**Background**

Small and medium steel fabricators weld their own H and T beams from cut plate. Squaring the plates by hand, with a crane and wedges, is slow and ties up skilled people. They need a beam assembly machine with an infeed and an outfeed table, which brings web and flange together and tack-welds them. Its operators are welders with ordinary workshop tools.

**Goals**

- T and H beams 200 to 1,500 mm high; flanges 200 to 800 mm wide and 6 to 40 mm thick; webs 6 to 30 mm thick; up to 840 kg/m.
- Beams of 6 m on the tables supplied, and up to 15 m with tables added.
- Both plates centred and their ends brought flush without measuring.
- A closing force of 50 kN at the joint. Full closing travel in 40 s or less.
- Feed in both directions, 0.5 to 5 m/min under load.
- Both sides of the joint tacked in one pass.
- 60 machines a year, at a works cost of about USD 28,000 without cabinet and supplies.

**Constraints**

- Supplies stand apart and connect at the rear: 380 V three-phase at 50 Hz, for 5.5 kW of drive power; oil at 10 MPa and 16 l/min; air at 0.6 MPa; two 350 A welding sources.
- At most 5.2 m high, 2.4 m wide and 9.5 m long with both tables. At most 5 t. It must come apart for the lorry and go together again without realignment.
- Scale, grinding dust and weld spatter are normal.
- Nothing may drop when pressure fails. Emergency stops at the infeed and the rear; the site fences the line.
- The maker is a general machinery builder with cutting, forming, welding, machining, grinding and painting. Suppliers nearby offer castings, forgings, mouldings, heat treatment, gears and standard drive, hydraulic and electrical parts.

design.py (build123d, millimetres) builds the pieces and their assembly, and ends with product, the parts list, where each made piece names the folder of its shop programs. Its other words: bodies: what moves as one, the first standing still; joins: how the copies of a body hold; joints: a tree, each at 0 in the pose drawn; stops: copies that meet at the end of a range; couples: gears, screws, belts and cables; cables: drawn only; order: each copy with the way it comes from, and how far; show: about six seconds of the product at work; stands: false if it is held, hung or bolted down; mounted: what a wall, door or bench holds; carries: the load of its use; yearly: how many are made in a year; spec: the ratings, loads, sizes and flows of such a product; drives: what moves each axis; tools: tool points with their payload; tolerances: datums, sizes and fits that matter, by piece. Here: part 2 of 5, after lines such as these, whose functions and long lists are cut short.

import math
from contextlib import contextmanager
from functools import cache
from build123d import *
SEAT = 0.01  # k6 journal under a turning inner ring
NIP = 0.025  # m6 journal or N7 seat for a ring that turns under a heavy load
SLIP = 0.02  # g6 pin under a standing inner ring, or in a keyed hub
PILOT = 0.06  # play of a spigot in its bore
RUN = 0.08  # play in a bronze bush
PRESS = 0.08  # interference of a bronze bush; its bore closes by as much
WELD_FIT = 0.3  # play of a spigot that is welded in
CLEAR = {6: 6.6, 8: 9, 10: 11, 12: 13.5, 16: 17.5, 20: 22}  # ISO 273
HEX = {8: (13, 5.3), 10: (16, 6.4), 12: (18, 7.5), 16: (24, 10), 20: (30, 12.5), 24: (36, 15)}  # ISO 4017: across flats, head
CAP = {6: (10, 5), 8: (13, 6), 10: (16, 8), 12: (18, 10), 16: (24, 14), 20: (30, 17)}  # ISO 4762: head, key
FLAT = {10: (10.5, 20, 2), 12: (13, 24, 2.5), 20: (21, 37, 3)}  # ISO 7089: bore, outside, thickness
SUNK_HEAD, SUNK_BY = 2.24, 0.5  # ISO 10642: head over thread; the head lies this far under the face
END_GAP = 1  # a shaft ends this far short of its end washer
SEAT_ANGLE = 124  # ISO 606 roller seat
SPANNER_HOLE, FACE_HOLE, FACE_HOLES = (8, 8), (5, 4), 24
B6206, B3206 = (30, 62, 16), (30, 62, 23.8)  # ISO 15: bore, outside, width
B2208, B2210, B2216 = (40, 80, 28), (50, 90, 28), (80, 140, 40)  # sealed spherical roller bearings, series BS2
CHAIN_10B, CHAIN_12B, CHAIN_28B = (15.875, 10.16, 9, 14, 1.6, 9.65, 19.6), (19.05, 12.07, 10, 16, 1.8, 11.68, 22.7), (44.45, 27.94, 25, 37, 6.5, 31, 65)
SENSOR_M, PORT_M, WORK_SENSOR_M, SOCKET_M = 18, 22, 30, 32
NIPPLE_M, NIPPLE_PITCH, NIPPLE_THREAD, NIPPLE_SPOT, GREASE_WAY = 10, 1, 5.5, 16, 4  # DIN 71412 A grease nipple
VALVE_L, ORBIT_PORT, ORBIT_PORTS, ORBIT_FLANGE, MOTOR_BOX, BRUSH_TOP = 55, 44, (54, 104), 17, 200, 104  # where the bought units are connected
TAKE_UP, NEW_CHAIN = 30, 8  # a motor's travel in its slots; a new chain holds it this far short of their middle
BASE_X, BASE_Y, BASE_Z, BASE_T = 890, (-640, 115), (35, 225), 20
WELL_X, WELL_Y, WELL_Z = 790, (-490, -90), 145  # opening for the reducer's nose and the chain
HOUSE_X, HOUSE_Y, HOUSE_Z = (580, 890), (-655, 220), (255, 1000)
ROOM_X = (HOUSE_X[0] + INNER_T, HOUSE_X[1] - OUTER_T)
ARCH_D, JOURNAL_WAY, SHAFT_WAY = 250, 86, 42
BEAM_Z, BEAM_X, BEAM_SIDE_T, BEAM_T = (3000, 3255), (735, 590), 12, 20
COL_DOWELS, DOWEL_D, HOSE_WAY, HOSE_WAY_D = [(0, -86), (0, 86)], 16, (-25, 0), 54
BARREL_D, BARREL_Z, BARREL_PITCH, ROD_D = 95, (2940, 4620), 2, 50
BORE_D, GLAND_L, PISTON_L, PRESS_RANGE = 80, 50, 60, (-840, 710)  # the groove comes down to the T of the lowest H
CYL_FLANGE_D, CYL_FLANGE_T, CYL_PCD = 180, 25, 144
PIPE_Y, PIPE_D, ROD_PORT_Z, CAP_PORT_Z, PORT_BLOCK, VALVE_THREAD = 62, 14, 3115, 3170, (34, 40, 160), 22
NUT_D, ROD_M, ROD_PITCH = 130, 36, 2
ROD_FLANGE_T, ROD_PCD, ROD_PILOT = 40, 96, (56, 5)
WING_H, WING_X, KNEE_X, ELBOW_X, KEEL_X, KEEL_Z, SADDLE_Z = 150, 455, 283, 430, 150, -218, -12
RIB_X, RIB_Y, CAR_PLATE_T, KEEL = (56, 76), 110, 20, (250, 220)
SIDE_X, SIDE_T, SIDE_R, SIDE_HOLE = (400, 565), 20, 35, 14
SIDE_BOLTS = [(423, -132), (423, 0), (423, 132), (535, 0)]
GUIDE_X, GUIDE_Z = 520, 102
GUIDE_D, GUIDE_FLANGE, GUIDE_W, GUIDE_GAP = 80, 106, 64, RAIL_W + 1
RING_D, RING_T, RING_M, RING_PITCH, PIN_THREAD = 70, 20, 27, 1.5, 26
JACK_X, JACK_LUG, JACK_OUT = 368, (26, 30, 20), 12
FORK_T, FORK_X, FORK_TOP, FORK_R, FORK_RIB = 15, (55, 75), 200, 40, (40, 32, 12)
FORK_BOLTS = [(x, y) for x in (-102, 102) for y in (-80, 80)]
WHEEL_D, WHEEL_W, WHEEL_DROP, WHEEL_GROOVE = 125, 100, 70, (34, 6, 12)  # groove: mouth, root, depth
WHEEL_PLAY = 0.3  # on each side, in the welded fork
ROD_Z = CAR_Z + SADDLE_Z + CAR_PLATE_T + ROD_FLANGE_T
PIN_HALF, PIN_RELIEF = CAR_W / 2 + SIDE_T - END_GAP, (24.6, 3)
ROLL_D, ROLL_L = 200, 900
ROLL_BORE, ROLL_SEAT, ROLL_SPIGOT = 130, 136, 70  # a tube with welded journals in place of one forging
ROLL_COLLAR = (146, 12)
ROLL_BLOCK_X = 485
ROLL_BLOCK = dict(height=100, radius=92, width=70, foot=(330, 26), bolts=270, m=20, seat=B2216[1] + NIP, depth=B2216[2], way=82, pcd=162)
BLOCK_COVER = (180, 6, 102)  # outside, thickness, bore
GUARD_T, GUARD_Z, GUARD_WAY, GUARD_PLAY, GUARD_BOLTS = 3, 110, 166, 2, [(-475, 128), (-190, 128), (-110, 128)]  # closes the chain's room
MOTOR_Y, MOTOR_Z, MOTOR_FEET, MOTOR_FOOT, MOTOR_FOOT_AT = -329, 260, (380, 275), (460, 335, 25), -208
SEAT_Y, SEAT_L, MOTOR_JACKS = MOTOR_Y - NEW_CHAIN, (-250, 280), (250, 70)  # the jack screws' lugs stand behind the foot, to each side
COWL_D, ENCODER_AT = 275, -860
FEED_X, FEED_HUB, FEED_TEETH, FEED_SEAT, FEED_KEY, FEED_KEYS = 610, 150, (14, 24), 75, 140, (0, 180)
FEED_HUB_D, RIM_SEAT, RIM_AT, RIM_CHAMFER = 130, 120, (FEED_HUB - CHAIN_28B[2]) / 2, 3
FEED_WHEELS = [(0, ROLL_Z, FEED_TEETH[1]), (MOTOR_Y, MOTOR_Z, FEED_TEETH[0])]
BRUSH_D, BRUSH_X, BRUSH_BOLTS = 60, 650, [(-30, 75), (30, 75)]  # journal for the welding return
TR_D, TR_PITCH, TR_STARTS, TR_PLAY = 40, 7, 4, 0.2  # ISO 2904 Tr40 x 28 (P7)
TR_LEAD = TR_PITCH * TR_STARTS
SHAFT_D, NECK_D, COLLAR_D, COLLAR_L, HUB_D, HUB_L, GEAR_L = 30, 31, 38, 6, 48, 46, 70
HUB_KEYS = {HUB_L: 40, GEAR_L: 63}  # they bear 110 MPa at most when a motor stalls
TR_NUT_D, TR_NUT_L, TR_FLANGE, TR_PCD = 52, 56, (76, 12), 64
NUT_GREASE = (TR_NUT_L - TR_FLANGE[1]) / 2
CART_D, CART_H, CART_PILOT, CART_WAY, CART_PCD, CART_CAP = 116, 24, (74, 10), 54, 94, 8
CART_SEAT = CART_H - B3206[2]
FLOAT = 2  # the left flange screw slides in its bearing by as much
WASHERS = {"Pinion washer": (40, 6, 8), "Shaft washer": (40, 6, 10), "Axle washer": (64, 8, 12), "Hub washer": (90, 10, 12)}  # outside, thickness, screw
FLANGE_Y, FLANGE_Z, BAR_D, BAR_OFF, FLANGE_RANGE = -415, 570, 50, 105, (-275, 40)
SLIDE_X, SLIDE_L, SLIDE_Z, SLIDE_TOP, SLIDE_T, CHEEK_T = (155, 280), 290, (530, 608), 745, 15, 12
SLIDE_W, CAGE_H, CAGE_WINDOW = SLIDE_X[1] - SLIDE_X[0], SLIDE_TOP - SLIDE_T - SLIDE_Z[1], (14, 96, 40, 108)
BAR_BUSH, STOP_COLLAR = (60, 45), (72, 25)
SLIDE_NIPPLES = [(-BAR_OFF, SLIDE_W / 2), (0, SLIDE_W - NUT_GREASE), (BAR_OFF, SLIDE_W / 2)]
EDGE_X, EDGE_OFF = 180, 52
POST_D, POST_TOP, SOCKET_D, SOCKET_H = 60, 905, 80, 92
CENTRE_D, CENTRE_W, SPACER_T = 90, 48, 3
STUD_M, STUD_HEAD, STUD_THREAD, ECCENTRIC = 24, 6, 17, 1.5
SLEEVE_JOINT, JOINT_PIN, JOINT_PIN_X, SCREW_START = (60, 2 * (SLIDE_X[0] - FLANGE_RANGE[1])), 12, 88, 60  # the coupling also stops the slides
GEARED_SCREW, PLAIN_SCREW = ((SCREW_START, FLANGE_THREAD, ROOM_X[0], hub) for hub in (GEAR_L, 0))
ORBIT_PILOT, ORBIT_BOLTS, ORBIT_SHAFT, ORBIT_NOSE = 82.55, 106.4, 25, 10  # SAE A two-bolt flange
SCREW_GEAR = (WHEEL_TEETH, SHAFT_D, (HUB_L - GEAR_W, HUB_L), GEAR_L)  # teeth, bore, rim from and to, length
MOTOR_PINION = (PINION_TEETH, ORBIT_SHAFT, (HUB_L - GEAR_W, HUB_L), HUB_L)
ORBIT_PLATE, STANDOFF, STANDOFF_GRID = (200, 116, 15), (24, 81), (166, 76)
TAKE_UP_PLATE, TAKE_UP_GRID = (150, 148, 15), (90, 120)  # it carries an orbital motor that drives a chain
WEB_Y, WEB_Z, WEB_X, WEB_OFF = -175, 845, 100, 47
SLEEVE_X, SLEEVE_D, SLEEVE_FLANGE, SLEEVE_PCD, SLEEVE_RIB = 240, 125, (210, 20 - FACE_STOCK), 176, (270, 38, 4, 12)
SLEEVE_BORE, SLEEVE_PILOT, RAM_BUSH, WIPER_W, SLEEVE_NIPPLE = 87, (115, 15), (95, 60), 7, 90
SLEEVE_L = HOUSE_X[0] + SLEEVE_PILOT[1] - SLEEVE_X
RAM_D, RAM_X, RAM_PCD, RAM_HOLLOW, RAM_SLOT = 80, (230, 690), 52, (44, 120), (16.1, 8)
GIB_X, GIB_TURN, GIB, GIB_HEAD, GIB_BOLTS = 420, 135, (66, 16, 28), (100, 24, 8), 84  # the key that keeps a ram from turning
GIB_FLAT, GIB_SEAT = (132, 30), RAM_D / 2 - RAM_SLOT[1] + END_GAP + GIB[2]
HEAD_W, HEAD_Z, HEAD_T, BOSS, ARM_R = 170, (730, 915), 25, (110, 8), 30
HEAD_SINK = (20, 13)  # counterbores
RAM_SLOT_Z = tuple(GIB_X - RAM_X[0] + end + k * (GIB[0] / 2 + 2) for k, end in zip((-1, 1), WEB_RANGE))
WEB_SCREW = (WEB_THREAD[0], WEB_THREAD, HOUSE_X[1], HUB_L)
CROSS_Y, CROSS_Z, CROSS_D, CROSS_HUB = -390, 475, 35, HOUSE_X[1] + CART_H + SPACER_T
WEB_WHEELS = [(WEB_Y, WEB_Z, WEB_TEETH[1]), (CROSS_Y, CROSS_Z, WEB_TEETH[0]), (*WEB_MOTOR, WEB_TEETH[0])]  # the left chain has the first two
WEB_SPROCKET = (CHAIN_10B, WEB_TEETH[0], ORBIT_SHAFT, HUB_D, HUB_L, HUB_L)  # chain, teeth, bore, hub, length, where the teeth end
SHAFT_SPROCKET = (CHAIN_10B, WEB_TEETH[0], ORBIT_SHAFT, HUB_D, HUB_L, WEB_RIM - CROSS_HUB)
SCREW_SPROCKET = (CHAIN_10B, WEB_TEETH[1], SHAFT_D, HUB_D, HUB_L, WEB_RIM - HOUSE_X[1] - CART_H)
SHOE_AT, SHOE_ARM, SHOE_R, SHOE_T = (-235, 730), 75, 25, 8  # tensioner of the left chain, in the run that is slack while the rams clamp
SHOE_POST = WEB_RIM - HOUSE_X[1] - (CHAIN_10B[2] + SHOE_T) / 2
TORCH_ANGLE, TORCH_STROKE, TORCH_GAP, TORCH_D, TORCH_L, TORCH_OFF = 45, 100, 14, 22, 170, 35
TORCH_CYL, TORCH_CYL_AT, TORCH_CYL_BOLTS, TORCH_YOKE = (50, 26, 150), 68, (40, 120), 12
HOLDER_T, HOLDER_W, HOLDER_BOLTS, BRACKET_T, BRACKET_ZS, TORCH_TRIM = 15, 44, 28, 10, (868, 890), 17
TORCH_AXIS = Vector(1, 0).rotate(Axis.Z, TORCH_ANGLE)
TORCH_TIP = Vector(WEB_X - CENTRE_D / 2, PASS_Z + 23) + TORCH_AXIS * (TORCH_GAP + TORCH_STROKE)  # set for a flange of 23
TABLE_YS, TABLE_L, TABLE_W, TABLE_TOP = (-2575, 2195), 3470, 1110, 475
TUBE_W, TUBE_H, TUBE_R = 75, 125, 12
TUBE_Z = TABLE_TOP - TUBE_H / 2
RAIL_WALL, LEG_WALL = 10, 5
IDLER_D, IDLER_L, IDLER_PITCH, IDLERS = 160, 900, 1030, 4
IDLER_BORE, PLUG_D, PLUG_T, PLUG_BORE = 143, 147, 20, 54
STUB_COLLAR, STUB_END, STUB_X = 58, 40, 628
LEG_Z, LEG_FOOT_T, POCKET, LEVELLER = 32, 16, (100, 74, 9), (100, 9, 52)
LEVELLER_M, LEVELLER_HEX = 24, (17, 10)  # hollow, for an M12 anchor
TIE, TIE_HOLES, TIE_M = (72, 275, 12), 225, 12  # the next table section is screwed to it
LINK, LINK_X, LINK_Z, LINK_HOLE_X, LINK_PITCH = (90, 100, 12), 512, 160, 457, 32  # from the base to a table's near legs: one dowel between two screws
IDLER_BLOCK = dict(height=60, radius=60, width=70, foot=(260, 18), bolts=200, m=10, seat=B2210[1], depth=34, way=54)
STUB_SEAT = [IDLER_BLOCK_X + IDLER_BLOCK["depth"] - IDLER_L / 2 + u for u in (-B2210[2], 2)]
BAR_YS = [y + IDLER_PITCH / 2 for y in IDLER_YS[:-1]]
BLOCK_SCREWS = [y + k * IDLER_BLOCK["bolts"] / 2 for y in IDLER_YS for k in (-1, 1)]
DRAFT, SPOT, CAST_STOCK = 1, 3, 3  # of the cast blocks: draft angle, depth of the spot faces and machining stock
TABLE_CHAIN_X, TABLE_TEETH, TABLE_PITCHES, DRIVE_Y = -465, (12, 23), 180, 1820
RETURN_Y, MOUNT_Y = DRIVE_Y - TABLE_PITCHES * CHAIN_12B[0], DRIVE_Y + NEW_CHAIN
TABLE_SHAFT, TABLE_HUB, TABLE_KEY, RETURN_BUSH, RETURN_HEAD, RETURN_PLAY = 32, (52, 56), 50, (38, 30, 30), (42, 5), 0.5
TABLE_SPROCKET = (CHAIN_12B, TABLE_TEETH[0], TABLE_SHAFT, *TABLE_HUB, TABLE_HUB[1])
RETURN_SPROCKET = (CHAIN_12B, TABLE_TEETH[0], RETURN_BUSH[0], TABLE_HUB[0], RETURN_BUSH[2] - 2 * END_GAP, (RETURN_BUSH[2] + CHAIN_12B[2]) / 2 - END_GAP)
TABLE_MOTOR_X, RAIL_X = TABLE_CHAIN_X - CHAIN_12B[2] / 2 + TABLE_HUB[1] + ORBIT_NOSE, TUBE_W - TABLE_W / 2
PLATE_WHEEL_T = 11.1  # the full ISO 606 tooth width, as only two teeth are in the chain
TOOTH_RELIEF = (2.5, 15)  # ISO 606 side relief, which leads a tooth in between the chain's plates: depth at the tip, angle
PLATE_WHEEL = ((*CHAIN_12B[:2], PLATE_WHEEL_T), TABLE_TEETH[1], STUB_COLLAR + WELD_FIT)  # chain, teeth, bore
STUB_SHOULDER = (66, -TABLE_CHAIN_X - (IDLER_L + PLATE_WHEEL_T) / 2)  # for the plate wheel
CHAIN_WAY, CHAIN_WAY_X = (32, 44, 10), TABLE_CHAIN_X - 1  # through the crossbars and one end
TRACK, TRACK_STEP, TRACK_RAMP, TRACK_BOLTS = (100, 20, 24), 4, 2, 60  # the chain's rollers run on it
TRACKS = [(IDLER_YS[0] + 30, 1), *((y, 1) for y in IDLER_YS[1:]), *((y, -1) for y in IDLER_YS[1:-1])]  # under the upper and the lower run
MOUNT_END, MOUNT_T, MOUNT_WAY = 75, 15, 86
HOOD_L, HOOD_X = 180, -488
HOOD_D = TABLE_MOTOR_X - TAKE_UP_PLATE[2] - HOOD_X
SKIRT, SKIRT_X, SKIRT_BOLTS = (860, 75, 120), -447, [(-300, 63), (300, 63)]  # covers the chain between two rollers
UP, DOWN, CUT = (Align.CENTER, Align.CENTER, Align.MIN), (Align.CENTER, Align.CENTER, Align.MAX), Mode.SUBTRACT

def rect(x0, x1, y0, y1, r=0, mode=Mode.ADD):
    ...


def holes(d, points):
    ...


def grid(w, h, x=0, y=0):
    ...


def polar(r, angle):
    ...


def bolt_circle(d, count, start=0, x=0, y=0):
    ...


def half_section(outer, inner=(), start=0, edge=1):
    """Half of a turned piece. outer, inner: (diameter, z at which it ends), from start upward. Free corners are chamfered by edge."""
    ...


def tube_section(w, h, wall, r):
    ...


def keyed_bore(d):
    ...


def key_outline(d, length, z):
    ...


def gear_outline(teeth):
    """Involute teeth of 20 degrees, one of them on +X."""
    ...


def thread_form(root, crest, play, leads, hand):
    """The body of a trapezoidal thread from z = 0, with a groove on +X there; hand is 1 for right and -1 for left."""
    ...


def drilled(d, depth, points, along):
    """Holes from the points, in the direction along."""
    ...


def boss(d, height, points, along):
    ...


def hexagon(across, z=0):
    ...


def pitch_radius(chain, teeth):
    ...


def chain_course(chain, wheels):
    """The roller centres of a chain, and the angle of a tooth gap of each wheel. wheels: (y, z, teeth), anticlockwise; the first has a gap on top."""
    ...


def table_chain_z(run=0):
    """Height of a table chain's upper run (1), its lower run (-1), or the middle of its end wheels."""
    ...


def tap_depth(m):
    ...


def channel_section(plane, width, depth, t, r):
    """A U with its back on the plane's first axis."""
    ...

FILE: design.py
def make_jack_lug():
    with BuildPart() as part:
        with BuildSketch():
            rect(0, JACK_LUG[0], -JACK_LUG[1] / 2, JACK_LUG[1] / 2)
            holes(12, [(JACK_OUT, 0)])
        extrude(amount=JACK_LUG[2])
    return part.part


def make_side_plate():
    with BuildPart() as part:
        with BuildSketch() as sketch:
            rect(SIDE_X[0] - GUIDE_X, SIDE_X[1] - GUIDE_X, -WING_H, WING_H)
            fillet(sketch.vertices().group_by(Axis.X)[-1], SIDE_R)
            holes(SHAFT_D, [(0, -GUIDE_Z), (0, GUIDE_Z)])
            holes(SIDE_HOLE, [(x - GUIDE_X, z) for x, z in SIDE_BOLTS])
        extrude(amount=SIDE_T)
    return part.part


def bearing_seats(bearing, width):
    """A seat at each end, with a shoulder between them for the outer rings."""
    _, outside, w = bearing
    return [(outside - NIP, w), (outside - 7, width - w), (outside - NIP, width)]


def make_guide_roller():
    flange = (GUIDE_W - GUIDE_GAP) / 2
    with BuildPart() as part:
        revolve(half_section([(GUIDE_FLANGE, flange), (GUIDE_D, GUIDE_W - flange), (GUIDE_FLANGE, GUIDE_W)], bearing_seats(B6206, GUIDE_W)))
    return part.part


def make_guide_pin():
    with BuildPart() as part:
        revolve(half_section([(RING_M, -PIN_HALF), (SHAFT_D - SLIP, PIN_HALF), (RING_M, PIN_HALF + PIN_THREAD)], start=-PIN_HALF - PIN_THREAD))
        with BuildSketch(Plane.XZ), GridLocations(0, 2 * PIN_HALF + PIN_RELIEF[1], 1, 2):
            rect(PIN_RELIEF[0] / 2, RING_M, -PIN_RELIEF[1] / 2, PIN_RELIEF[1] / 2)
        revolve(mode=CUT)
    return part.part


def make_ring_nut():
    with BuildPart() as part:
        revolve(half_section([(RING_D, RING_T)], [(RING_M, RING_T)], edge=1.5))
        for k in (-1, 1):  # for a pin spanner
            drilled(*SPANNER_HOLE, [(k * RING_D / 2, 0, RING_T / 2)], (-k, 0, 0))
    return part.part


def plain_ring(outside, bore, length, edge=1):
    with BuildPart() as part:
        revolve(half_section([(outside, length)], [(bore, length)], edge=edge))
    return part.part


def make_roller_spacer():
    return plain_ring(COLLAR_D, SHAFT_D + 0.2, SPACER_T, 0.3)


def make_bearing_spacer():
    return plain_ring(COLLAR_D, SHAFT_D + 0.2, CENTRE_W - 2 * B6206[2], 0.3)


def make_fork_plate():
    with BuildPart() as part:
        with BuildSketch():
            RectangleRounded(*KEEL, 3)
        extrude(amount=FORK_T)
        with Locations(*((x, y, FORK_T) for x, y in FORK_BOLTS)):
            CounterSinkHole(CLEAR[12] / 2, SUNK_HEAD * 6 + SUNK_BY, counter_sink_angle=90)
    return part.part


def make_fork_cheek():
    reach = math.hypot(FORK_TOP / 2, WHEEL_DROP)
    x, y = polar(FORK_R, math.degrees(math.atan2(WHEEL_DROP, FORK_TOP / 2) - math.acos(FORK_R / reach)))
    with BuildPart() as part:
        with BuildSketch():
            with BuildLine():
                Polyline((x, y), (FORK_TOP / 2, WHEEL_DROP), (-FORK_TOP / 2, WHEEL_DROP), (-x, y))
                ThreePointArc((-x, y), (0, -FORK_R), (x, y))
            make_face()
            holes(B2208[0], [(0, 0)])
        extrude(amount=FORK_X[1] - FORK_X[0])
        drilled(8, FORK_R, [(0, -FORK_R, (FORK_X[1] - FORK_X[0]) / 2)], (0, 1, 0))  # for the axle's set screw
    return part.part


def make_fork_rib():
    with BuildPart() as part:
        with BuildSketch():
            Polygon((0, 0), (0, -FORK_RIB[1]), (5, -FORK_RIB[1]), (FORK_RIB[0], -3), (FORK_RIB[0], 0), align=None)
        extrude(amount=FORK_RIB[2])
    return part.part


def make_press_wheel():
    mouth, root, depth = WHEEL_GROOVE
    with BuildPart() as part:
        revolve(half_section([(WHEEL_D, WHEEL_W)], bearing_seats(B2208, WHEEL_W)))
        with BuildSketch(Plane.XZ), Locations((WHEEL_D / 2, WHEEL_W / 2)):
            Polygon((0, -mouth / 2), (0, mouth / 2), (-depth, root / 2), (-depth, -root / 2), align=None)
        revolve(mode=CUT)
    return part.part


def make_wheel_axle():
    """It is longer than the fork is wide, so that its washers seat on it."""
    half = FORK_X[1] + WHEEL_PLAY
    with BuildPart() as part:
        revolve(half_section([(B2208[0] - SLIP, half)], start=-half))
        for k in (-1, 1):
            drilled(12, tap_depth(12), [(0, 0, k * half)], (0, 0, -k))
    return part.part


def make_wheel_spacer():
    return plain_ring(HUB_D, B2208[0] + 0.2, FORK_X[0] - WHEEL_W / 2 - WHEEL_PLAY, 0.3)


def make_wheel_tube():
    return plain_ring(HUB_D, B2208[0] + 0.2, WHEEL_W - 2 * B2208[2], 0.3)


def end_washer(name):
    d, t, m = WASHERS[name]
    with BuildPart() as part:
        Cylinder(d / 2, t, align=UP)
        Hole(CLEAR[m] / 2)
    return part.part


def make_shaft_washer():
    return end_washer("Shaft washer")


def make_pinion_washer():
    return end_washer("Pinion washer")


def make_axle_washer():
    return end_washer("Axle washer")


def make_hub_washer():
    return end_washer("Hub washer")


# Feed

def block_outline(height, radius, foot):
    """A plummer block as cast, seen along its shaft."""
    with BuildSketch() as sketch:
        with BuildLine():
            Polyline((-radius, 0), (-radius, foot[1] - height), (-foot[0] / 2, foot[1] - height), (-foot[0] / 2, -height - CAST_STOCK),
                     (foot[0] / 2, -height - CAST_STOCK), (foot[0] / 2, foot[1] - height), (radius, foot[1] - height), (radius, 0))
            ThreePointArc((radius, 0), (0, radius), (-radius, 0))
        make_face()
        fillet(sketch.vertices().group_by(Axis.Y)[1], 6)
    return sketch.sketch


def plummer_block(height, radius, width, foot, bolts, m, seat, depth, way, pcd=0):
    with BuildPart() as part:
        extrude(block_outline(height, radius, foot), width, taper=DRAFT)
        split(bisect_by=Plane.XZ.offset(height), keep=Keep.BOTTOM)  # the milled sole
        revolve(half_section([(seat, depth), (max(way, seat - 10), depth + 2), (way, width)], edge=0), mode=CUT)
        Cone(seat / 2 + 1, seat / 2, 1, align=UP, mode=CUT)
        spots = [(k * bolts / 2, foot[1] - height, width / 2) for k in (-1, 1)]
        drilled(CLEAR[m], foot[1], spots, (0, -1, 0))
        drilled(2 * m + 6, SPOT, spots, (0, -1, 0))
        if pcd:  # it has a cover, and a nipple over the bearing's grease groove
            for d, length in ((8, tap_depth(8)), (6.8, width)):
                drilled(d, length, bolt_circle(pcd, 4, 45), (0, 0, 1))
            for d, length in ((NIPPLE_SPOT, SPOT), (NIPPLE_M, radius)):
                drilled(d, length, [(0, radius, depth / 2)], (0, -1, 0))
    return part.part


def make_roller_block():
    return plummer_block(**ROLL_BLOCK)


def make_chain_guard():
    with BuildPart() as part:
        with BuildSketch(), Locations((-MOTOR_Y, -MOTOR_Z)):
            rect(WELL_Y[0] + GUARD_PLAY, WELL_Y[1] - GUARD_PLAY, GUARD_Z, HOUSE_Z[0] - GUARD_PLAY)
            with Locations((SEAT_Y, HOUSE_Z[0])):
                Circle(ARCH_D / 2 - GUARD_PLAY)
            with Locations((SEAT_Y, MOTOR_Z)):
                SlotCenterToCenter(TAKE_UP, GUARD_WAY, mode=CUT)
            holes(CLEAR[8], GUARD_BOLTS)
        extrude(amount=GUARD_T)
    return part.part


def make_block_cover():
    with BuildPart() as part:
        Cylinder(BLOCK_COVER[0] / 2, BLOCK_COVER[1], align=UP)
        Hole(BLOCK_COVER[2] / 2)
        with PolarLocations(ROLL_BLOCK["pcd"] / 2, 4, 45):
            Hole(CLEAR[8] / 2)
    return part.part


def roller_shell(outside, bore, length, seat, depth):
    """A tube with a bored seat in each end."""
    with BuildPart() as part:
        revolve(half_section([(outside, length)], [(seat, depth), (bore, length - depth), (seat, length)], edge=0))
        chamfer(part.edges().filter_by(GeomType.CIRCLE).group_by(SortBy.RADIUS)[1].sort_by(Axis.Z)[::3], 1)
    return part.part


def make_drive_roller():
    return roller_shell(ROLL_D, ROLL_BORE, ROLL_L, ROLL_SEAT, ROLL_SPIGOT + END_GAP)


def journal_steps():
    """From the roller's end face: spigot, weld collar, shoulder and bearing seat."""
    seat = ROLL_BLOCK_X + ROLL_BLOCK["depth"] - ROLL_L / 2
    return [(ROLL_SEAT - PILOT, 0), ROLL_COLLAR, (B2216[0] + 14, seat - B2216[2]), (B2216[0] + NIP, seat + 2)]


def make_drive_journal():
    shoulder = FEED_X - ROLL_L / 2
    end = shoulder + FEED_HUB - END_GAP
    with BuildPart() as part:
        revolve(half_section([*journal_steps(), (B2216[0] - 2, shoulder), (FEED_SEAT - SLIP, end)], start=-ROLL_SPIGOT))
        for turn in FEED_KEYS:
            extrude(Rot(0, 0, turn) * key_outline(FEED_SEAT, FEED_KEY, shoulder + FEED_HUB / 2), FEED_SEAT, mode=CUT)
        drilled(12, tap_depth(12), [(0, 0, end)], (0, 0, -1))
    return part.part


def make_brush_journal():
    with BuildPart() as part:
        revolve(half_section([*journal_steps(), (B2216[0] - 2, ROLL_BLOCK_X + ROLL_BLOCK["width"] - ROLL_L / 2), (BRUSH_D, BRUSH_X - ROLL_L / 2)], start=-ROLL_SPIGOT))
    return part.part


def sprocket_tip(chain, teeth):
    return round(2 * pitch_radius(chain, teeth) + 0.6 * chain[1])


def tooth_gaps(chain, teeth):
    """One of them lies on +X."""
    r, seat = pitch_radius(chain, teeth), 0.505 * chain[1] + 0.1
    with BuildSketch() as gap:
        x, y = polar(seat, 180 - SEAT_ANGLE / 2)
        u, v = polar(chain[1], 90 - SEAT_ANGLE / 2)
        with BuildLine():
            Polyline((x, -y), (x + u, -y - v), (x + u, y + v), (x, y))
            ThreePointArc((x, y), (-seat, 0), (x, -y))
        make_face()
    with BuildSketch() as sketch, PolarLocations(r, teeth):
        add(gap.sketch)
    return sketch.sketch


def sprocket_blank(chain, teeth, bore, hub, length, rim):
    """The hub stands on z = 0; the teeth end at rim."""
    return half_section([(hub, rim - chain[2]), (sprocket_tip(chain, teeth), rim)] + [(hub, length)] * (length > rim), [(bore, length)])


def sprocket(chain, teeth, bore, hub, length, rim, keyed=True):
    with BuildPart() as part:
        revolve(sprocket_blank(chain, teeth, bore, hub, length, rim))
        extrude(Pos(0, 0, rim - chain[2]) * tooth_gaps(chain, teeth), chain[2], dir=(0, 0, 1), mode=CUT)
        if keyed:
            extrude(keyed_bore(bore), length, mode=CUT)
    return part.part


def plate_wheel(chain, teeth, bore, edge=0):
    with BuildPart() as part:
        Cylinder(sprocket_tip(chain, teeth) / 2, chain[2], align=UP)
        if edge:
            chamfer(part.edges().filter_by(GeomType.CIRCLE), edge)
        Hole(bore / 2)
        extrude(tooth_gaps(chain, teeth), chain[2], dir=(0, 0, 1), mode=CUT)
    return part.part


def make_motor_sprocket():
    return plate_wheel(CHAIN_28B, FEED_TEETH[0], RIM_SEAT, RIM_CHAMFER)


def make_sprocket_hub():
    with BuildPart() as part:
        revolve(half_section([(FEED_HUB_D, RIM_AT), (RIM_SEAT - WELD_FIT, FEED_HUB)], [(FEED_SEAT, FEED_HUB)]))
        for turn in FEED_KEYS:
            extrude(Rot(0, 0, turn) * keyed_bore(FEED_SEAT), FEED_HUB, mode=CUT)
    return part.part


def make_sprocket_rim():
    return plate_wheel(CHAIN_28B, FEED_TEETH[1], RIM_SEAT, RIM_CHAMFER)


# Screws, nuts and cartridges

def screw_steps(start, thread, wall, hub):
    """Diameters and their ends, outward from the screw's inner end at start. thread: where it begins, and its leads; wall: the face under its cartridge."""
    shoulder, fit = (wall + CART_SEAT, SEAT) if hub else (wall + CART_SEAT - FLOAT, -SLIP)
    steps = [(SHAFT_D - SLIP, SLEEVE_JOINT[1] / 2), (NECK_D, thread[0])] * (thread[0] > start)
    steps += [(TR_D, thread[0] + thread[1] * TR_LEAD), (NECK_D, shoulder - COLLAR_L), (COLLAR_D, shoulder), (SHAFT_D + fit, wall + CART_H - END_GAP)]
    steps += [(SHAFT_D - SLIP, wall + CART_H + hub - END_GAP)] * bool(hub)
    return [(d, z - start) for d, z in steps]


def screw_key(start, thread, wall, hub):
    return wall + CART_H + hub / 2 - start, HUB_KEYS[hub]


def lead_screw(sizes, hand):
    start, thread, _, hub = sizes
    steps, first = screw_steps(*sizes), thread[0] - start
    k = [d for d, _ in steps].index(TR_D)
    with BuildPart() as part:
        revolve(half_section(steps[k + 1:], start=steps[k][1] - 2))
        if hub:
            drilled(10, tap_depth(10), [(0, 0, steps[-1][1])], (0, 0, -1))
            extrude(key_outline(SHAFT_D, HUB_KEYS[hub], screw_key(*sizes)[0]), SHAFT_D, mode=CUT)
        if first:
            revolve(half_section([steps[0], (NECK_D, first + 2)]))
            drilled(JOINT_PIN, SHAFT_D, [(SHAFT_D / 2, 0, JOINT_PIN_X - start)], (-1, 0, 0))
        add(Pos(0, 0, first) * thread_form((TR_D - TR_PITCH - 1) / 2, TR_D / 2, TR_PLAY, thread[1], hand), clean=False)
    return part.part


def make_flange_screw_right():
    return lead_screw(GEARED_SCREW, -1)


def make_flange_screw_left():
    return lead_screw(PLAIN_SCREW, 1)


def make_web_screw_right():
    return lead_screw(WEB_SCREW, -1)


def make_web_screw_left():
    return lead_screw(WEB_SCREW, 1)


def lead_nut(hand):
    with BuildPart() as part:
        revolve(half_section([(TR_NUT_D - PILOT, TR_NUT_L - TR_FLANGE[1]), (TR_FLANGE[0], TR_NUT_L)]))
        with PolarLocations(TR_PCD / 2, 4, 45):
            Hole(CLEAR[6] / 2)
        drilled(GREASE_WAY, TR_NUT_D / 2, [(-TR_NUT_D / 2, 0, NUT_GREASE)], (1, 0, 0))
        add(Pos(0, 0, -TR_PITCH) * thread_form((TR_D - TR_PITCH) / 2, (TR_D + 1) / 2, 0, TR_NUT_L // TR_LEAD + 1, hand), clean=False, mode=CUT)
    return part.part


def make_lead_nut_right():
    return lead_nut(-1)


def make_lead_nut_left():
    return lead_nut(1)


def make_cartridge():
    with BuildPart() as part:
        revolve(half_section([(CART_PILOT[0] - PILOT, 0), (CART_D, CART_H)], [(CART_WAY, CART_SEAT), (B3206[1], CART_H)], -CART_PILOT[1]))
        with PolarLocations(CART_PCD / 2, 4, 45):
            Hole(CLEAR[10] / 2)
    return part.part


def make_cartridge_cap():
    with BuildPart() as part:
        Cylinder(CART_D / 2, CART_CAP, align=UP)
        Hole(CART_WAY / 2)
        with PolarLocations(CART_PCD / 2, 4, 45):
            Hole(CLEAR[10] / 2)
    return part.part


def spur_gear(teeth, bore, rim, length):
    with BuildPart() as part:
        extrude(Pos(0, 0, rim[0]) * gear_outline(teeth), rim[1] - rim[0], dir=(0, 0, 1))
        Cylinder(HUB_D / 2, length, align=UP)
        for z, way in ((0, -1), (length, 1)):
            with Locations(Plane(origin=(0, 0, z), z_dir=(0, 0, way))):
                CounterSinkHole(bore / 2, bore / 2 + 1, length / 2, 90)
        extrude(keyed_bore(bore), length, mode=CUT)
    return part.part


def make_screw_gear():
    return spur_gear(*SCREW_GEAR)


def make_motor_pinion():
    return spur_gear(*MOTOR_PINION)


# Flange slides

def make_slide_body():
    """X is up from the screw's axis, and Z outward along it."""
    low, high = SLIDE_Z[0] - FLANGE_Z, SLIDE_Z[1] - FLANGE_Z
    with BuildPart() as part:
        with BuildSketch():
            rect(low, high, -SLIDE_L / 2, SLIDE_L / 2)
            holes(TR_NUT_D, [(0, 0)])
            holes(BAR_BUSH[0], [(0, -BAR_OFF), (0, BAR_OFF)])
        extrude(amount=SLIDE_W)
        chamfer(part.edges().filter_by(GeomType.CIRCLE), 1)
        drilled(6, tap_depth(6), [(x, y, SLIDE_W) for x, y in bolt_circle(TR_PCD, 4, 45)], (0, 0, -1))
        drilled(STUD_M, high - low, [(high, k * EDGE_OFF, EDGE_X - SLIDE_X[0]) for k in (-1, 1)], (-1, 0, 0))
        drilled(NIPPLE_M, -low, [(low, y, z) for y, z in SLIDE_NIPPLES], (1, 0, 0))
        drilled(8, EDGE_X - SLIDE_X[0], [(0, k * EDGE_OFF, 0) for k in (-1, 1)], (0, 0, 1))
    return part.part


def make_slide_wall():
    with BuildPart() as part:
        Box(SLIDE_L, CAGE_H, SLIDE_T, align=(Align.CENTER, Align.MIN, Align.MIN))
    return part.part


def make_slide_cheek():
    with BuildPart() as part:
        with BuildSketch():
            rect(0, SLIDE_W - SLIDE_T, 0, CAGE_H)
            rect(*CAGE_WINDOW, 6, CUT)
        extrude(amount=CHEEK_T)
    return part.part


def make_slide_top():
    with BuildPart() as part:
        with BuildSketch():
            rect(SLIDE_X[0] - EDGE_X, SLIDE_X[1] - EDGE_X, -SLIDE_L / 2, SLIDE_L / 2)
            SlotCenterToCenter(2 * EDGE_OFF, SOCKET_D + 16, rotation=90)
            holes(POST_D + 2, [(0, EDGE_OFF)])
            holes(COLLAR_D + 4, [(0, -EDGE_OFF)])  # way in for the stud
        extrude(amount=SLIDE_T)
    return part.part


def make_post_socket():
    return plain_ring(SOCKET_D, POST_D + 1, SOCKET_H)  # it backs the post against a knock


def make_bar_bush():
    return plain_ring(BAR_BUSH[0] + PRESS, BAR_D + RUN + PRESS, BAR_BUSH[1])


def make_guide_bar():
    with BuildPart() as part:
        Cylinder(BAR_D / 2, 2 * ROOM_X[0])
    return part.part


def make_stop_collar():
    with BuildPart() as part:
        revolve(half_section([STOP_COLLAR], [(BAR_D + RUN, STOP_COLLAR[1])]))
        drilled(8, STOP_COLLAR[0] / 2, [(STOP_COLLAR[0] / 2, 0, STOP_COLLAR[1] / 2)], (-1, 0, 0))
    return part.part


def make_screw_coupling():
    d, length = SLEEVE_JOINT
    with BuildPart() as part:
        revolve(half_section([(d, length / 2)], [(SHAFT_D, END_GAP - SCREW_START), (SHAFT_D - 6, SCREW_START - END_GAP), (SHAFT_D, length / 2)], -length / 2))
        drilled(JOINT_PIN, d, [(d / 2, 0, k * JOINT_PIN_X) for k in (-1, 1)], (-1, 0, 0))
    return part.part


def make_centring_roller():
    with BuildPart() as part:
        revolve(half_section([(CENTRE_D, CENTRE_W)], bearing_seats(B6206, CENTRE_W)))
    return part.part


def eccentric_stud(grip, post=False):
    """The shank runs down from z = 0; the journal stands off its axis."""
    journal = SPACER_T + CENTRE_W
    top = POST_TOP - SLIDE_Z[1] if post else journal + STUD_HEAD
    with BuildPart() as part:
        revolve(half_section([(STUD_M, 3 - grip), (STUD_M - SLIP, 2)], start=-grip - STUD_THREAD))
        revolve(Pos(ECCENTRIC, 0, 0) * half_section([(SHAFT_D - SLIP, journal), (COLLAR_D, journal + STUD_HEAD + post)], edge=0.5), Axis((ECCENTRIC, 0, 0), (0, 0, 1)))
        if post:
            revolve(half_section([(POST_D - WELD_FIT, top)], start=journal + STUD_HEAD))
        drilled(*FACE_HOLE, [(ECCENTRIC, k * FACE_HOLES / 2, top) for k in (-1, 1)], (0, 0, -1))
    return part.part


def make_web_stud():
    return eccentric_stud(HEAD_T)


def make_flange_stud():
    return eccentric_stud(SLIDE_Z[1] - SLIDE_Z[0])


def make_roller_post():
    return eccentric_stud(SLIDE_Z[1] - SLIDE_Z[0], True)


def orbit_pattern():
    holes(ORBIT_PILOT, [(0, 0)])
    holes(12, bolt_circle(ORBIT_BOLTS, 2))


def make_motor_plate():
    with BuildPart() as part:
        with BuildSketch():
            RectangleRounded(*ORBIT_PLATE[:2], 12)
            orbit_pattern()
            holes(CLEAR[10], grid(*STANDOFF_GRID))
        extrude(amount=ORBIT_PLATE[2])
    return part.part


def make_tension_plate():
    with BuildPart() as part:
        with BuildSketch():
            RectangleRounded(*TAKE_UP_PLATE[:2], 8)
            orbit_pattern()
            with Locations(*grid(*TAKE_UP_GRID)):
                SlotCenterToCenter(TAKE_UP, CLEAR[10], mode=CUT)
        extrude(amount=TAKE_UP_PLATE[2])
    return part.part


def make_standoff():
    return plain_ring(STANDOFF[0], CLEAR[10], STANDOFF[1], 0)


# Web rams

def make_ram_sleeve():
    seats = [(RAM_BUSH[0], WIPER_W + RAM_BUSH[1]), (SLEEVE_BORE, SLEEVE_L - RAM_BUSH[1]), (RAM_BUSH[0], SLEEVE_L)]
    with BuildPart() as part:
        revolve(half_section([(SLEEVE_D, SLEEVE_L - SLEEVE_PILOT[1]), (SLEEVE_PILOT[0] - PILOT, SLEEVE_L)], seats))
        for size, floor in ((GIB_FLAT, GIB_SEAT), (GIB[:2], 0)):
            with BuildSketch(Plane.YZ.offset(floor)), Locations((0, GIB_X - SLEEVE_X)):
                SlotOverall(*size, rotation=90)
            extrude(amount=SLEEVE_D, mode=CUT)
        drilled(6, GIB_SEAT, [(GIB_SEAT, 0, GIB_X - SLEEVE_X + k * GIB_BOLTS / 2) for k in (-1, 1)], (-1, 0, 0))
        drilled(NIPPLE_M, SLEEVE_D / 2, [(SLEEVE_D / 2, 0, SLEEVE_NIPPLE)], (-1, 0, 0))
    return part.part


def make_sleeve_flange():
    with BuildPart() as part:
        Cylinder(SLEEVE_FLANGE[0] / 2, SLEEVE_FLANGE[1], align=UP)
        Hole((SLEEVE_D + WELD_FIT) / 2)
        with PolarLocations(SLEEVE_PCD / 2, 8, 22.5):
            Hole(CLEAR[12] / 2)
    return part.part

def make_sleeve_rib():
    length, root, tip, t = SLEEVE_RIB
    with BuildPart() as part:
        with BuildSketch():
            Polygon((0, 0), (length, 0), (length, root), (0, tip), align=None)
        extrude(amount=t)
    return part.part


def make_ram_bush():
    return plain_ring(RAM_BUSH[0] + PRESS, RAM_D + PRESS, RAM_BUSH[1])


def make_web_ram():
    """The slot for the guide key lies on +X."""
    length = RAM_X[1] - RAM_X[0]
    with BuildPart() as part:
        revolve(half_section([(RAM_D - RUN, length)], [(0, length - RAM_HOLLOW[1]), (RAM_HOLLOW[0], length - TR_NUT_L + TR_FLANGE[1] - 2), (TR_NUT_D, length)]))
        with BuildSketch(Plane.YZ.offset(RAM_D / 2 - RAM_SLOT[1])), Locations((0, sum(RAM_SLOT_Z) / 2)):
            SlotOverall(RAM_SLOT_Z[1] - RAM_SLOT_Z[0], RAM_SLOT[0], rotation=90)
        extrude(amount=RAM_SLOT[1], mode=CUT)
        drilled(12, tap_depth(12), [(x, y, 0) for x, y in bolt_circle(RAM_PCD, 4)], (0, 0, 1))
        drilled(6, tap_depth(6), [(x, y, length) for x, y in bolt_circle(TR_PCD, 4)], (0, 0, -1))
    return part.part


def make_guide_key():
    with BuildPart() as part:
        Box(*GIB_HEAD, align=DOWN)
        with GridLocations(GIB_BOLTS, 0, 2, 1):
            Hole(CLEAR[6] / 2)
        with BuildSketch():
            SlotOverall(GIB[0] - PILOT, GIB[1] - PILOT)
        extrude(amount=GIB[2])
        chamfer(part.edges().group_by(Axis.Z)[-1], 0.5)
    return part.part


def make_head_plate():
    """Z is toward the web. Both edges are tapped, so that it serves on either side."""
    with BuildPart() as part:
        with BuildSketch() as sketch:
            rect(-HEAD_W / 2, HEAD_W / 2, HEAD_Z[0] - WEB_Z, HEAD_Z[1] - WEB_Z)
            fillet(sketch.vertices().group_by(Axis.Y)[-1], 20)
        extrude(amount=HEAD_T)
        with Locations((0, 0, HEAD_T)), PolarLocations(RAM_PCD / 2, 4, 45):
            CounterBoreHole(CLEAR[12] / 2, HEAD_SINK[0] / 2, HEAD_SINK[1])
        for k in (-1, 1):
            drilled(10, tap_depth(10), [(k * HEAD_W / 2, z - WEB_Z, HEAD_T / 2) for z in BRACKET_ZS], (-k, 0, 0))
    return part.part


def make_head_boss():
    return plain_ring(BOSS[0], RAM_D + WELD_FIT, BOSS[1])


def make_head_arm():
    with BuildPart() as part:
        with BuildSketch() as sketch:
            rect(-ARM_R, RAM_X[0] - HEAD_T - WEB_X, -WEB_OFF - ARM_R, WEB_OFF + ARM_R)
            fillet(sketch.vertices().group_by(Axis.X)[0], ARM_R)
            holes(STUD_M, [(0, -WEB_OFF), (0, WEB_OFF)])
        extrude(amount=HEAD_T)
        drilled(8, ARM_R, [(-ARM_R, k * WEB_OFF, HEAD_T / 2) for k in (-1, 1)], (1, 0, 0))
    return part.part


def make_web_sprocket():
    return sprocket(*WEB_SPROCKET)


def make_screw_sprocket():
    return sprocket(*SCREW_SPROCKET)


def make_shaft_sprocket():
    return sprocket(*SHAFT_SPROCKET)


def make_chain_shoe():
    with BuildPart() as part:
        with BuildSketch():
            with Locations((SHOE_ARM / 2, 0)):
                SlotCenterToCenter(SHOE_ARM, 2 * SHOE_R)
            holes(CLEAR[10], [(0, 0)])
        extrude(amount=SHOE_T)
    return part.part


def make_shoe_post():
    return plain_ring(STANDOFF[0], CLEAR[10], SHOE_POST, 0)


def cross_shaft(shoulder, seat):
    """Half of it, outward from the machine's middle; seat: diameter and end of the bearing's journal."""
    end = CROSS_HUB + HUB_L - END_GAP
    with BuildPart() as part:
        revolve(half_section([(SHAFT_D - SLIP, SLEEVE_JOINT[1] / 2), (CROSS_D, shoulder), seat, (ORBIT_SHAFT - SLIP, end)], start=SCREW_START, edge=0.3))
        extrude(key_outline(ORBIT_SHAFT, HUB_KEYS[HUB_L], CROSS_HUB + HUB_L / 2), SHAFT_D, mode=CUT)
        drilled(8, tap_depth(8), [(0, 0, end)], (0, 0, -1))
        drilled(JOINT_PIN, SHAFT_D, [(SHAFT_D / 2, 0, JOINT_PIN_X)], (-1, 0, 0))
    return part.part


def make_cross_shaft_right():
    """Its end bolt clamps sprocket, spacer and inner ring to the shoulder."""
    return cross_shaft(HOUSE_X[1] + CART_SEAT, (SHAFT_D + SEAT, CROSS_HUB - END_GAP))


def make_cross_shaft_left():
    """Its end bolt clamps the sprocket alone, to the journal's end; the journal floats in its bearing."""
    return cross_shaft(HOUSE_X[1] - SPACER_T, (SHAFT_D - SLIP, CROSS_HUB))


# Torches

def make_torch_bracket():
    """The origin is the torch's tip. The slot trims the height for flanges of 6 to 40."""
    x, z = RAM_X[0] - HEAD_T / 2 - TORCH_TIP.X, sum(BRACKET_ZS) / 2 - TORCH_TIP.Y
    travel = BRACKET_ZS[1] - BRACKET_ZS[0] + 2 * TORCH_TRIM
    top = z + travel / 2 + 15
    near, far = (TORCH_AXIS * (TORCH_CYL_AT + u) for u in TORCH_CYL_BOLTS)
    with BuildPart() as part:
        with BuildSketch() as sketch:
            Polygon((near.X - 14, near.Y - 16), (near.X + 8, near.Y - 16), (far.X + 16, far.Y - 8), (far.X + 16, far.Y + 16), (x + HEAD_T / 2, top), (x - HEAD_T / 2, top),
                    (x - HEAD_T / 2, near.Y + 22), (near.X - 14, near.Y + 8), align=None)
            fillet(sketch.vertices(), 6)
            with Locations((x, z)):
                SlotCenterToCenter(travel, CLEAR[10], rotation=90, mode=CUT)
            holes(6, [near, far])
        extrude(amount=BRACKET_T)
    return part.part


def make_torch_holder():
    """It stands between the arc and the slide's rods, and keeps the spatter off them."""
    with BuildPart() as part:
        with BuildSketch():
            rect(-TORCH_CYL[1] / 2, TORCH_OFF + HOLDER_W / 2, -HOLDER_W / 2, HOLDER_W / 2, 5)
            holes(TORCH_D, [(TORCH_OFF, 0)])
            holes(CLEAR[6], [(0, k * HOLDER_BOLTS / 2) for k in (-1, 1)])
        extrude(amount=HOLDER_T)
        drilled(8, HOLDER_W / 2, [(TORCH_OFF + HOLDER_W / 2, 0, HOLDER_T / 2)], (-1, 0, 0))
    return part.part


# Tables

def mitred_tube(length):
    """Along Z about its middle; the long side is +X."""
    with BuildPart() as part:
        extrude(tube_section(TUBE_W, TUBE_H, RAIL_WALL, TUBE_R), length / 2, both=True)
        for k in (-1, 1):
            split(bisect_by=Plane(origin=(0, 0, k * (length - TUBE_W) / 2), z_dir=(1, 0, -k)))
    return part.part


def rail_threads(near):
    """Size, places and direction of a rail's tapped holes. near: the way along Z to the machine, on a rail that carries the chain."""
    blocks = [(IDLER_BLOCK["m"], [(0, TUBE_H / 2, y) for y in BLOCK_SCREWS], (0, -1, 0))]
    drive = [(8, [(RAIL_X - TUBE_W / 2 - SKIRT_X + v, TUBE_H / 2, y + u) for y in BAR_YS for u, v in SKIRT_BOLTS], (0, -1, 0)),
             (10, [(-TUBE_W / 2, z - TUBE_Z, near * y) for y, z in track_screws()], (1, 0, 0)),
             (16, [(-TUBE_W / 2, table_chain_z() - TUBE_Z, near * RETURN_Y)], (1, 0, 0))]
    return blocks + drive * abs(near)


def table_rail(near):
    with BuildPart() as part:
        add(mitred_tube(TABLE_L))
        for m, points, along in rail_threads(near):
            drilled(m, RAIL_WALL, points, along)
    return part.part


def make_table_rail():
    return table_rail(0)


def make_infeed_rail():
    return table_rail(1)


def make_outfeed_rail():
    return table_rail(-1)


def chain_ways(z):
    with BuildSketch(Plane.ZY) as sketch, Locations(*((z, table_chain_z(run) - TUBE_Z) for run in (-1, 1))):
        RectangleRounded(*CHAIN_WAY)
    return sketch.sketch


def make_table_end():
    return mitred_tube(TABLE_W)


def drive_end(near):
    with BuildPart() as part:
        add(mitred_tube(TABLE_W))
        extrude(chain_ways(near * CHAIN_WAY_X), TUBE_W, both=True, mode=CUT)
    return part.part


def make_infeed_end():
    return drive_end(1)


def make_outfeed_end():
    return drive_end(-1)


def make_table_crossbar():
    with BuildPart() as part:
        extrude(tube_section(TUBE_W, TUBE_H, LEG_WALL, TUBE_R), TABLE_W / 2 - TUBE_W, both=True)
        extrude(chain_ways(CHAIN_WAY_X), TUBE_W, both=True, mode=CUT)
    return part.part


def make_table_leg():
    with BuildPart() as part:
        extrude(tube_section(TUBE_W, TUBE_H, LEG_WALL, TUBE_R), TABLE_TOP - TUBE_H - LEG_Z)
        with BuildSketch(Plane.YZ):
            RectangleRounded(POCKET[0], 2 * POCKET[1], POCKET[2])
        extrude(amount=TUBE_W, mode=CUT)
    return part.part


def make_leg_foot():
    with BuildPart() as part:
        with BuildSketch():
            RectangleRounded(TUBE_W, TUBE_H, TUBE_R)
            holes(LEVELLER_M, [(0, 0)])
        extrude(amount=LEG_FOOT_T)
    return part.part


def make_tie_plate():
    with BuildPart() as part:
        with BuildSketch():
            RectangleRounded(*TIE[:2], 2)
            holes(TIE_M, [(0, k * TIE_HOLES / 2) for k in (-1, 1)])
        extrude(amount=TIE[2])
    return part.part


def table_link(length):
    """Bent from plate. X runs from the base to the table's leg; the flange on the base lies along Y."""
    width, height, t = LINK
    with BuildPart() as part:
        with BuildSketch():
            rect(0, 2 * length, 0, 2 * width, 2 * t)
            rect(t, 2 * length, t, 2 * width, t, CUT)
            rect(length, 3 * length, -width, 3 * width, mode=CUT)
            rect(-length, 3 * length, width, 3 * width, mode=CUT)
        extrude(amount=height / 2, both=True)
        drilled(DOWEL_D, t, [(0, LINK_X - LINK_HOLE_X, 0)], (1, 0, 0))
        drilled(CLEAR[12], t, [(0, LINK_X - LINK_HOLE_X, k * LINK_PITCH) for k in (-1, 1)], (1, 0, 0))
    return part.part


def make_infeed_link():
    return table_link(BASE_Y[0] - TABLE_YS[0] - TABLE_L / 2)


def make_outfeed_link():
    return table_link(TABLE_YS[1] - TABLE_L / 2 - BASE_Y[1])


def make_idler_block():
    return plummer_block(**IDLER_BLOCK)


def make_idler_tube():
    return roller_shell(IDLER_D, IDLER_BORE, IDLER_L, PLUG_D, PLUG_T)


def make_idler_plug():
    with BuildPart() as part:
        revolve(half_section([(PLUG_D - PILOT, PLUG_T)], [(PLUG_BORE, PLUG_T)]))
    return part.part


def idler_stub(shoulder=(), end=()):
    steps = [(PLUG_BORE - PILOT, 0), *shoulder, (STUB_COLLAR, STUB_SEAT[0]), (B2210[0] + NIP, STUB_SEAT[1]), (B2210[0] - 2, (TABLE_W - IDLER_L) / 2), *end]
    with BuildPart() as part:
        revolve(half_section(steps, start=-PLUG_T - 10))
    return part.part


def make_short_stub():
    return idler_stub()


def make_long_stub():
    return idler_stub([STUB_SHOULDER], [(STUB_END, STUB_X - IDLER_L / 2)])


def make_plate_wheel():
    tip, (depth, angle) = sprocket_tip(*PLATE_WHEEL[:2]) / 2, TOOTH_RELIEF
    with BuildPart() as part:
        add(plate_wheel(*PLATE_WHEEL))
        for face, inward in ((0, depth), (PLATE_WHEEL_T, -depth)):
            with BuildSketch(Plane.XZ):
                Polygon((tip - depth / math.tan(math.radians(angle)), face), (tip, face), (tip, face + inward), align=None)
            revolve(mode=CUT)
    return part.part


def track_z(run):
    return table_chain_z(run) - CHAIN_12B[1] / 2 - TRACK[2] / 2


def track_screws():
    return [(y + k * TRACK_BOLTS / 2, track_z(run)) for y, run in TRACKS for k in (-1, 1)]


def make_chain_track():
    """Its +Y face lies on the rail; the step there clears the chain's plates."""
    length, width, height = TRACK
    with BuildPart() as part:
        Box(*TRACK)
        chamfer(part.edges().filter_by(Axis.Y).group_by(Axis.Z)[-1], TRACK_RAMP)
        with BuildSketch(Plane.YZ):
            rect(CHAIN_12B[2] - width / 2, width, height / 2 - TRACK_STEP, height)
        extrude(amount=length, both=True, mode=CUT)
        drilled(CLEAR[10], width, [(k * TRACK_BOLTS / 2, -width / 2, 0) for k in (-1, 1)], (0, 1, 0))
    return part.part


def make_table_sprocket():
    return sprocket(*TABLE_SPROCKET)


def make_return_sprocket():
    return sprocket(*RETURN_SPROCKET, keyed=False)


def make_return_pin():
    journal = RETURN_BUSH[2] + RETURN_PLAY
    with BuildPart() as part:
        revolve(half_section([(RETURN_BUSH[1] - RUN, journal), (RETURN_HEAD[0], journal + RETURN_HEAD[1])], [(CLEAR[16], journal + RETURN_HEAD[1])], edge=0.5))
    return part.part


def make_motor_mount():
    half = TAKE_UP_PLATE[1] / 2
    with BuildPart() as part:
        with BuildSketch():
            rect(TABLE_L / 2 - MOUNT_Y, MOUNT_END, -half, half)
            SlotCenterToCenter(TAKE_UP, MOUNT_WAY, mode=CUT)
            holes(10, grid(*TAKE_UP_GRID))
        extrude(amount=MOUNT_T)
        for k in (-1, 1):
            drilled(6, tap_depth(6), [(0, k * half, MOUNT_T / 2)], (0, -k, 0))
    return part.part


def make_sprocket_hood():
    height = TAKE_UP_PLATE[1] + 2 * GUARD_T
    with BuildPart() as part:
        extrude(channel_section(Plane.YZ, height, HOOD_D, GUARD_T, GUARD_T), HOOD_L / 2, both=True)
        drilled(CLEAR[6], height, [(0, -height / 2, HOOD_D - MOUNT_T / 2)], (0, 1, 0))
    return part.part


def skirt_notches():
    """For the crossbar, and for the feet of the blocks."""
    rect(-TUBE_W / 2 - GUARD_PLAY, TUBE_W / 2 + GUARD_PLAY, -2 * SKIRT[2], 3 * GUARD_T, mode=CUT)
    with GridLocations(IDLER_PITCH, 0, 2, 1):
        rect(-IDLER_BLOCK["foot"][0] / 2 - GUARD_PLAY, IDLER_BLOCK["foot"][0] / 2 + GUARD_PLAY, SKIRT_X - RAIL_X, 2 * SKIRT[1], mode=CUT)


def make_chain_skirt():
    """An angle with its corner on X; the flange on z = 0 is screwed to the rail."""
    length, width, height = SKIRT
    with BuildPart() as part:
        extrude(Pos(0, width, 0) * channel_section(Plane.YZ, 2 * width, height, GUARD_T, GUARD_T), length / 2, both=True)
        with BuildSketch():
            rect(-length / 2, length / 2, 0, width)
            skirt_notches()
            holes(CLEAR[8], SKIRT_BOLTS)
        extrude(amount=height, mode=Mode.INTERSECT)
    return part.part


# Bought parts

@cache
def make_hex_bolt(m, length):
    with BuildPart() as part:
        extrude(hexagon(HEX[m][0]), HEX[m][1])
        Cylinder(m / 2, length, align=DOWN)
    return part.part


@cache
def make_cap_screw(m, length):
    with BuildPart() as part:
        Cylinder(CAP[m][0] / 2, m, align=UP)
        Cylinder(m / 2, length, align=DOWN)
        extrude(hexagon(CAP[m][1], m), -m / 2, mode=CUT)
    return part.part


@cache
def make_sunk_screw(m, length):
    with BuildPart() as part:
        Cone(m / 2, SUNK_HEAD * m / 2, (SUNK_HEAD - 1) * m / 2, align=DOWN)
        Cylinder(m / 2, length, align=DOWN)
        extrude(hexagon(CAP[m][1] - 2), -0.4 * m, mode=CUT)
    return part.part


@cache
def make_set_screw(m, length, dog=0):
    with BuildPart() as part:
        Cylinder(m / 2, length - m / 2 * bool(dog), align=DOWN)
        if dog:
            Cylinder(dog / 2, length, align=DOWN)
        extrude(hexagon(m / 2), -0.4 * m, mode=CUT)
    return part.part


@cache
def make_thin_nut(m):
    with BuildPart() as part:
        extrude(hexagon(HEX[m][0]), m / 2)
        Hole(m / 2)
    return part.part


@cache
def make_washer(m):
    bore, outside, t = FLAT[m]
    return plain_ring(outside, bore, t, 0)


@cache
def make_dowel(d, length):
    with BuildPart() as part:
        revolve(half_section([(d, length)], edge=d / 10))
    return part.part


@cache
def make_key(width, height, length):
    with BuildPart() as part:
        with BuildSketch(Plane.YZ):
            SlotOverall(length, width, rotation=90)
        extrude(amount=height)
    return part.part


@cache
def make_inner_ring(bore, outside, width):
    land = bore + (outside - bore) / 3
    with BuildPart() as part:
        revolve(half_section([(land, 0.3 * width), (land - 4, 0.7 * width), (land, width)], [(bore, width)], edge=0))
        chamfer(part.edges().filter_by(GeomType.CIRCLE).group_by(SortBy.RADIUS)[0], 1)
    return part.part


@cache
def make_outer_ring(bore, outside, width):
    """With the rolling elements, as a ring that runs in the inner raceway, and the seals, which stand back from the faces."""
    seal, land = bore + (outside - bore) / 3 + SLIP, outside - (outside - bore) / 3
    with BuildPart() as part:
        revolve(half_section([(outside, width)], [(land, 0.6), (seal, 0.3 * width + SLIP), (seal - 4, 0.7 * width - SLIP), (seal, width - 0.6), (land, width)], edge=0))
        chamfer(part.edges().filter_by(GeomType.CIRCLE).group_by(SortBy.RADIUS)[-1], 1)
    return part.part


def roller_chain(chain, wheels):
    _, roller, _, height, t, inside, width = chain
    pins = chain_course(chain, wheels)[0]
    pairs = list(zip(pins, pins[1:] + pins[:1]))
    with BuildPart() as part:
        for layer in (0, 1):
            z = inside / 2 + layer * (t + 0.2)
            with BuildSketch(Plane.XY.offset(z), Plane.XY.offset(-z - t)):
                with Locations(*(Location((a + b) / 2, math.degrees(math.atan2((b - a).Y, (b - a).X))) for a, b in pairs[layer::2])):
                    SlotCenterToCenter(chain[0], height)
        extrude(amount=t)
        with Locations(*pins):
            Cylinder(roller / 2, width)
    return part.part


def make_feed_chain():
    return roller_chain(CHAIN_28B, FEED_WHEELS)


def make_web_chain():
    return roller_chain(CHAIN_10B, WEB_WHEELS[:2])


def make_web_motor_chain():
    return roller_chain(CHAIN_10B, WEB_WHEELS)


def make_table_chain():
    return roller_chain(CHAIN_12B, [(k * (DRIVE_Y - RETURN_Y) / 2, 0, TABLE_TEETH[0]) for k in (1, -1)])


def make_gearmotor():
    """Foot-mounted cycloidal reducer with a frame 132 motor; brake, encoder and a separately driven fan are under the cowl. Z is toward the output, Y up."""
    sole = BASE_Z[0] + MOTOR_FOOT[2] - MOTOR_Z
    with BuildPart() as part:
        revolve(half_section([(COWL_D, -670), (236, -425), (300, -385), (340, -255), (260, -150), (200, -14), (150, -2)], start=-940, edge=6))
        with BuildSketch(Plane.XY.offset(-672)), PolarLocations(124, 16, 11.25):
            Rectangle(20, 6)
        extrude(amount=250)
        with BuildSketch(Plane.XY.offset(MOTOR_FOOT_AT)):
            rect(-MOTOR_FOOT[0] / 2, MOTOR_FOOT[0] / 2, sole, sole + MOTOR_FOOT[2])
            Polygon((-140, sole), (140, sole), (70, -50), (-70, -50), align=None)
        extrude(amount=MOTOR_FOOT[1] / 2, both=True)
        with BuildSketch(Plane.XZ.offset(-sole)), Locations(*grid(*MOTOR_FEET, 0, MOTOR_FOOT_AT)):  # slotted to order, to tension the chain
            SlotCenterToCenter(TAKE_UP, CLEAR[20])
        extrude(amount=-MOTOR_FOOT[2], mode=CUT)
        with Locations((50 - MOTOR_BOX, 0, -540)):
            Box(100, 120, 130)
        Cylinder(45.05, 100, align=DOWN, mode=CUT)
    return part.part


def motor_shaft(journal, inside, d, hub, key, m):
    with BuildPart() as part:
        revolve(half_section([(journal, 0), (d - SLIP, hub - END_GAP)], start=-inside))
        extrude(key_outline(d, key, hub / 2), d, mode=CUT)
        drilled(m, tap_depth(m), [(0, 0, hub - END_GAP)], (0, 0, -1))
    return part.part


def make_gearmotor_shaft():
    return motor_shaft(90, 100, FEED_SEAT, FEED_HUB, FEED_KEY, 12)


def make_orbital_motor():
    """Z is toward the shaft from the flange's face; the ports face +Y."""
    with BuildPart() as part:
        revolve(half_section([(88, -108), (84, -16), (ORBIT_PILOT - PILOT, 8)], start=-140, edge=2))
        with BuildSketch():
            Ellipse(66, 48)
            holes(CLEAR[12], bolt_circle(ORBIT_BOLTS, 2))
        extrude(amount=-ORBIT_FLANGE)
        with Locations((0, ORBIT_PORT - 12, -80)):
            Box(44, 24, 84)
        Cylinder(20.05, 120, mode=CUT)
    return part.part


def make_orbital_shaft():
    return motor_shaft(40, 60 + ORBIT_NOSE, ORBIT_SHAFT, HUB_L, HUB_KEYS[HUB_L], 8)


def make_table_motor_shaft():
    return motor_shaft(40, 60 + ORBIT_NOSE, TABLE_SHAFT, TABLE_HUB[1], TABLE_KEY, 8)


def make_press_barrel():
    """From the threaded gland end up, with the mounting flange, the pipe to the cap end and the block with both ports."""
    length, flange = BARREL_Z[1] - BARREL_Z[0], BEAM_Z[1] - BARREL_Z[0]
    with BuildPart() as part:
        revolve(half_section([(BARREL_D, flange), (CYL_FLANGE_D, flange + CYL_FLANGE_T), (BARREL_D, length)],
                             [(ROD_D + RUN, GLAND_L), (BORE_D, GLAND_L + PISTON_L + PRESS_RANGE[1] - PRESS_RANGE[0]), (0, length)], edge=2))
        with Locations((0, 0, flange + CYL_FLANGE_T)), PolarLocations(CYL_PCD / 2, 6):
            CounterBoreHole(CLEAR[16] / 2, 13, 14, CYL_FLANGE_T)
        boss(PIPE_D, BARREL_Z[1] - CAP_PORT_Z - 20, [(0, PIPE_Y, CAP_PORT_Z - BARREL_Z[0])], (0, 0, 1))
        with Locations((0, PIPE_Y - 4, length - 26)):
            Box(22, 28, 22)
        with Locations((0, PIPE_Y, CAP_PORT_Z + PORT_BLOCK[1] / 2 - BARREL_Z[0])):
            Box(*PORT_BLOCK, align=DOWN)
        drilled(PORT_M, VALVE_THREAD + 3, [(PORT_BLOCK[0] / 2, PIPE_Y, ROD_PORT_Z - BARREL_Z[0])], (-1, 0, 0))
    return part.part


def piston_rod(thread, rod, length, bore, piston):
    """The thread runs down from the shoulder at z = 0."""
    with BuildPart() as part:
        revolve(half_section([(thread[0], 0), (rod, length), (bore - RUN, length + piston)], start=-thread[1]))
    return part.part


def make_press_rod():
    return piston_rod((ROD_M, ROD_FLANGE_T), ROD_D, BARREL_Z[0] + GLAND_L - PRESS_RANGE[0] - ROD_Z, BORE_D, PISTON_L)


def make_holding_valve():
    with BuildPart() as part:
        Cylinder(PORT_M / 2, VALVE_THREAD, align=DOWN)
        extrude(hexagon(36), VALVE_L)
    return part.part
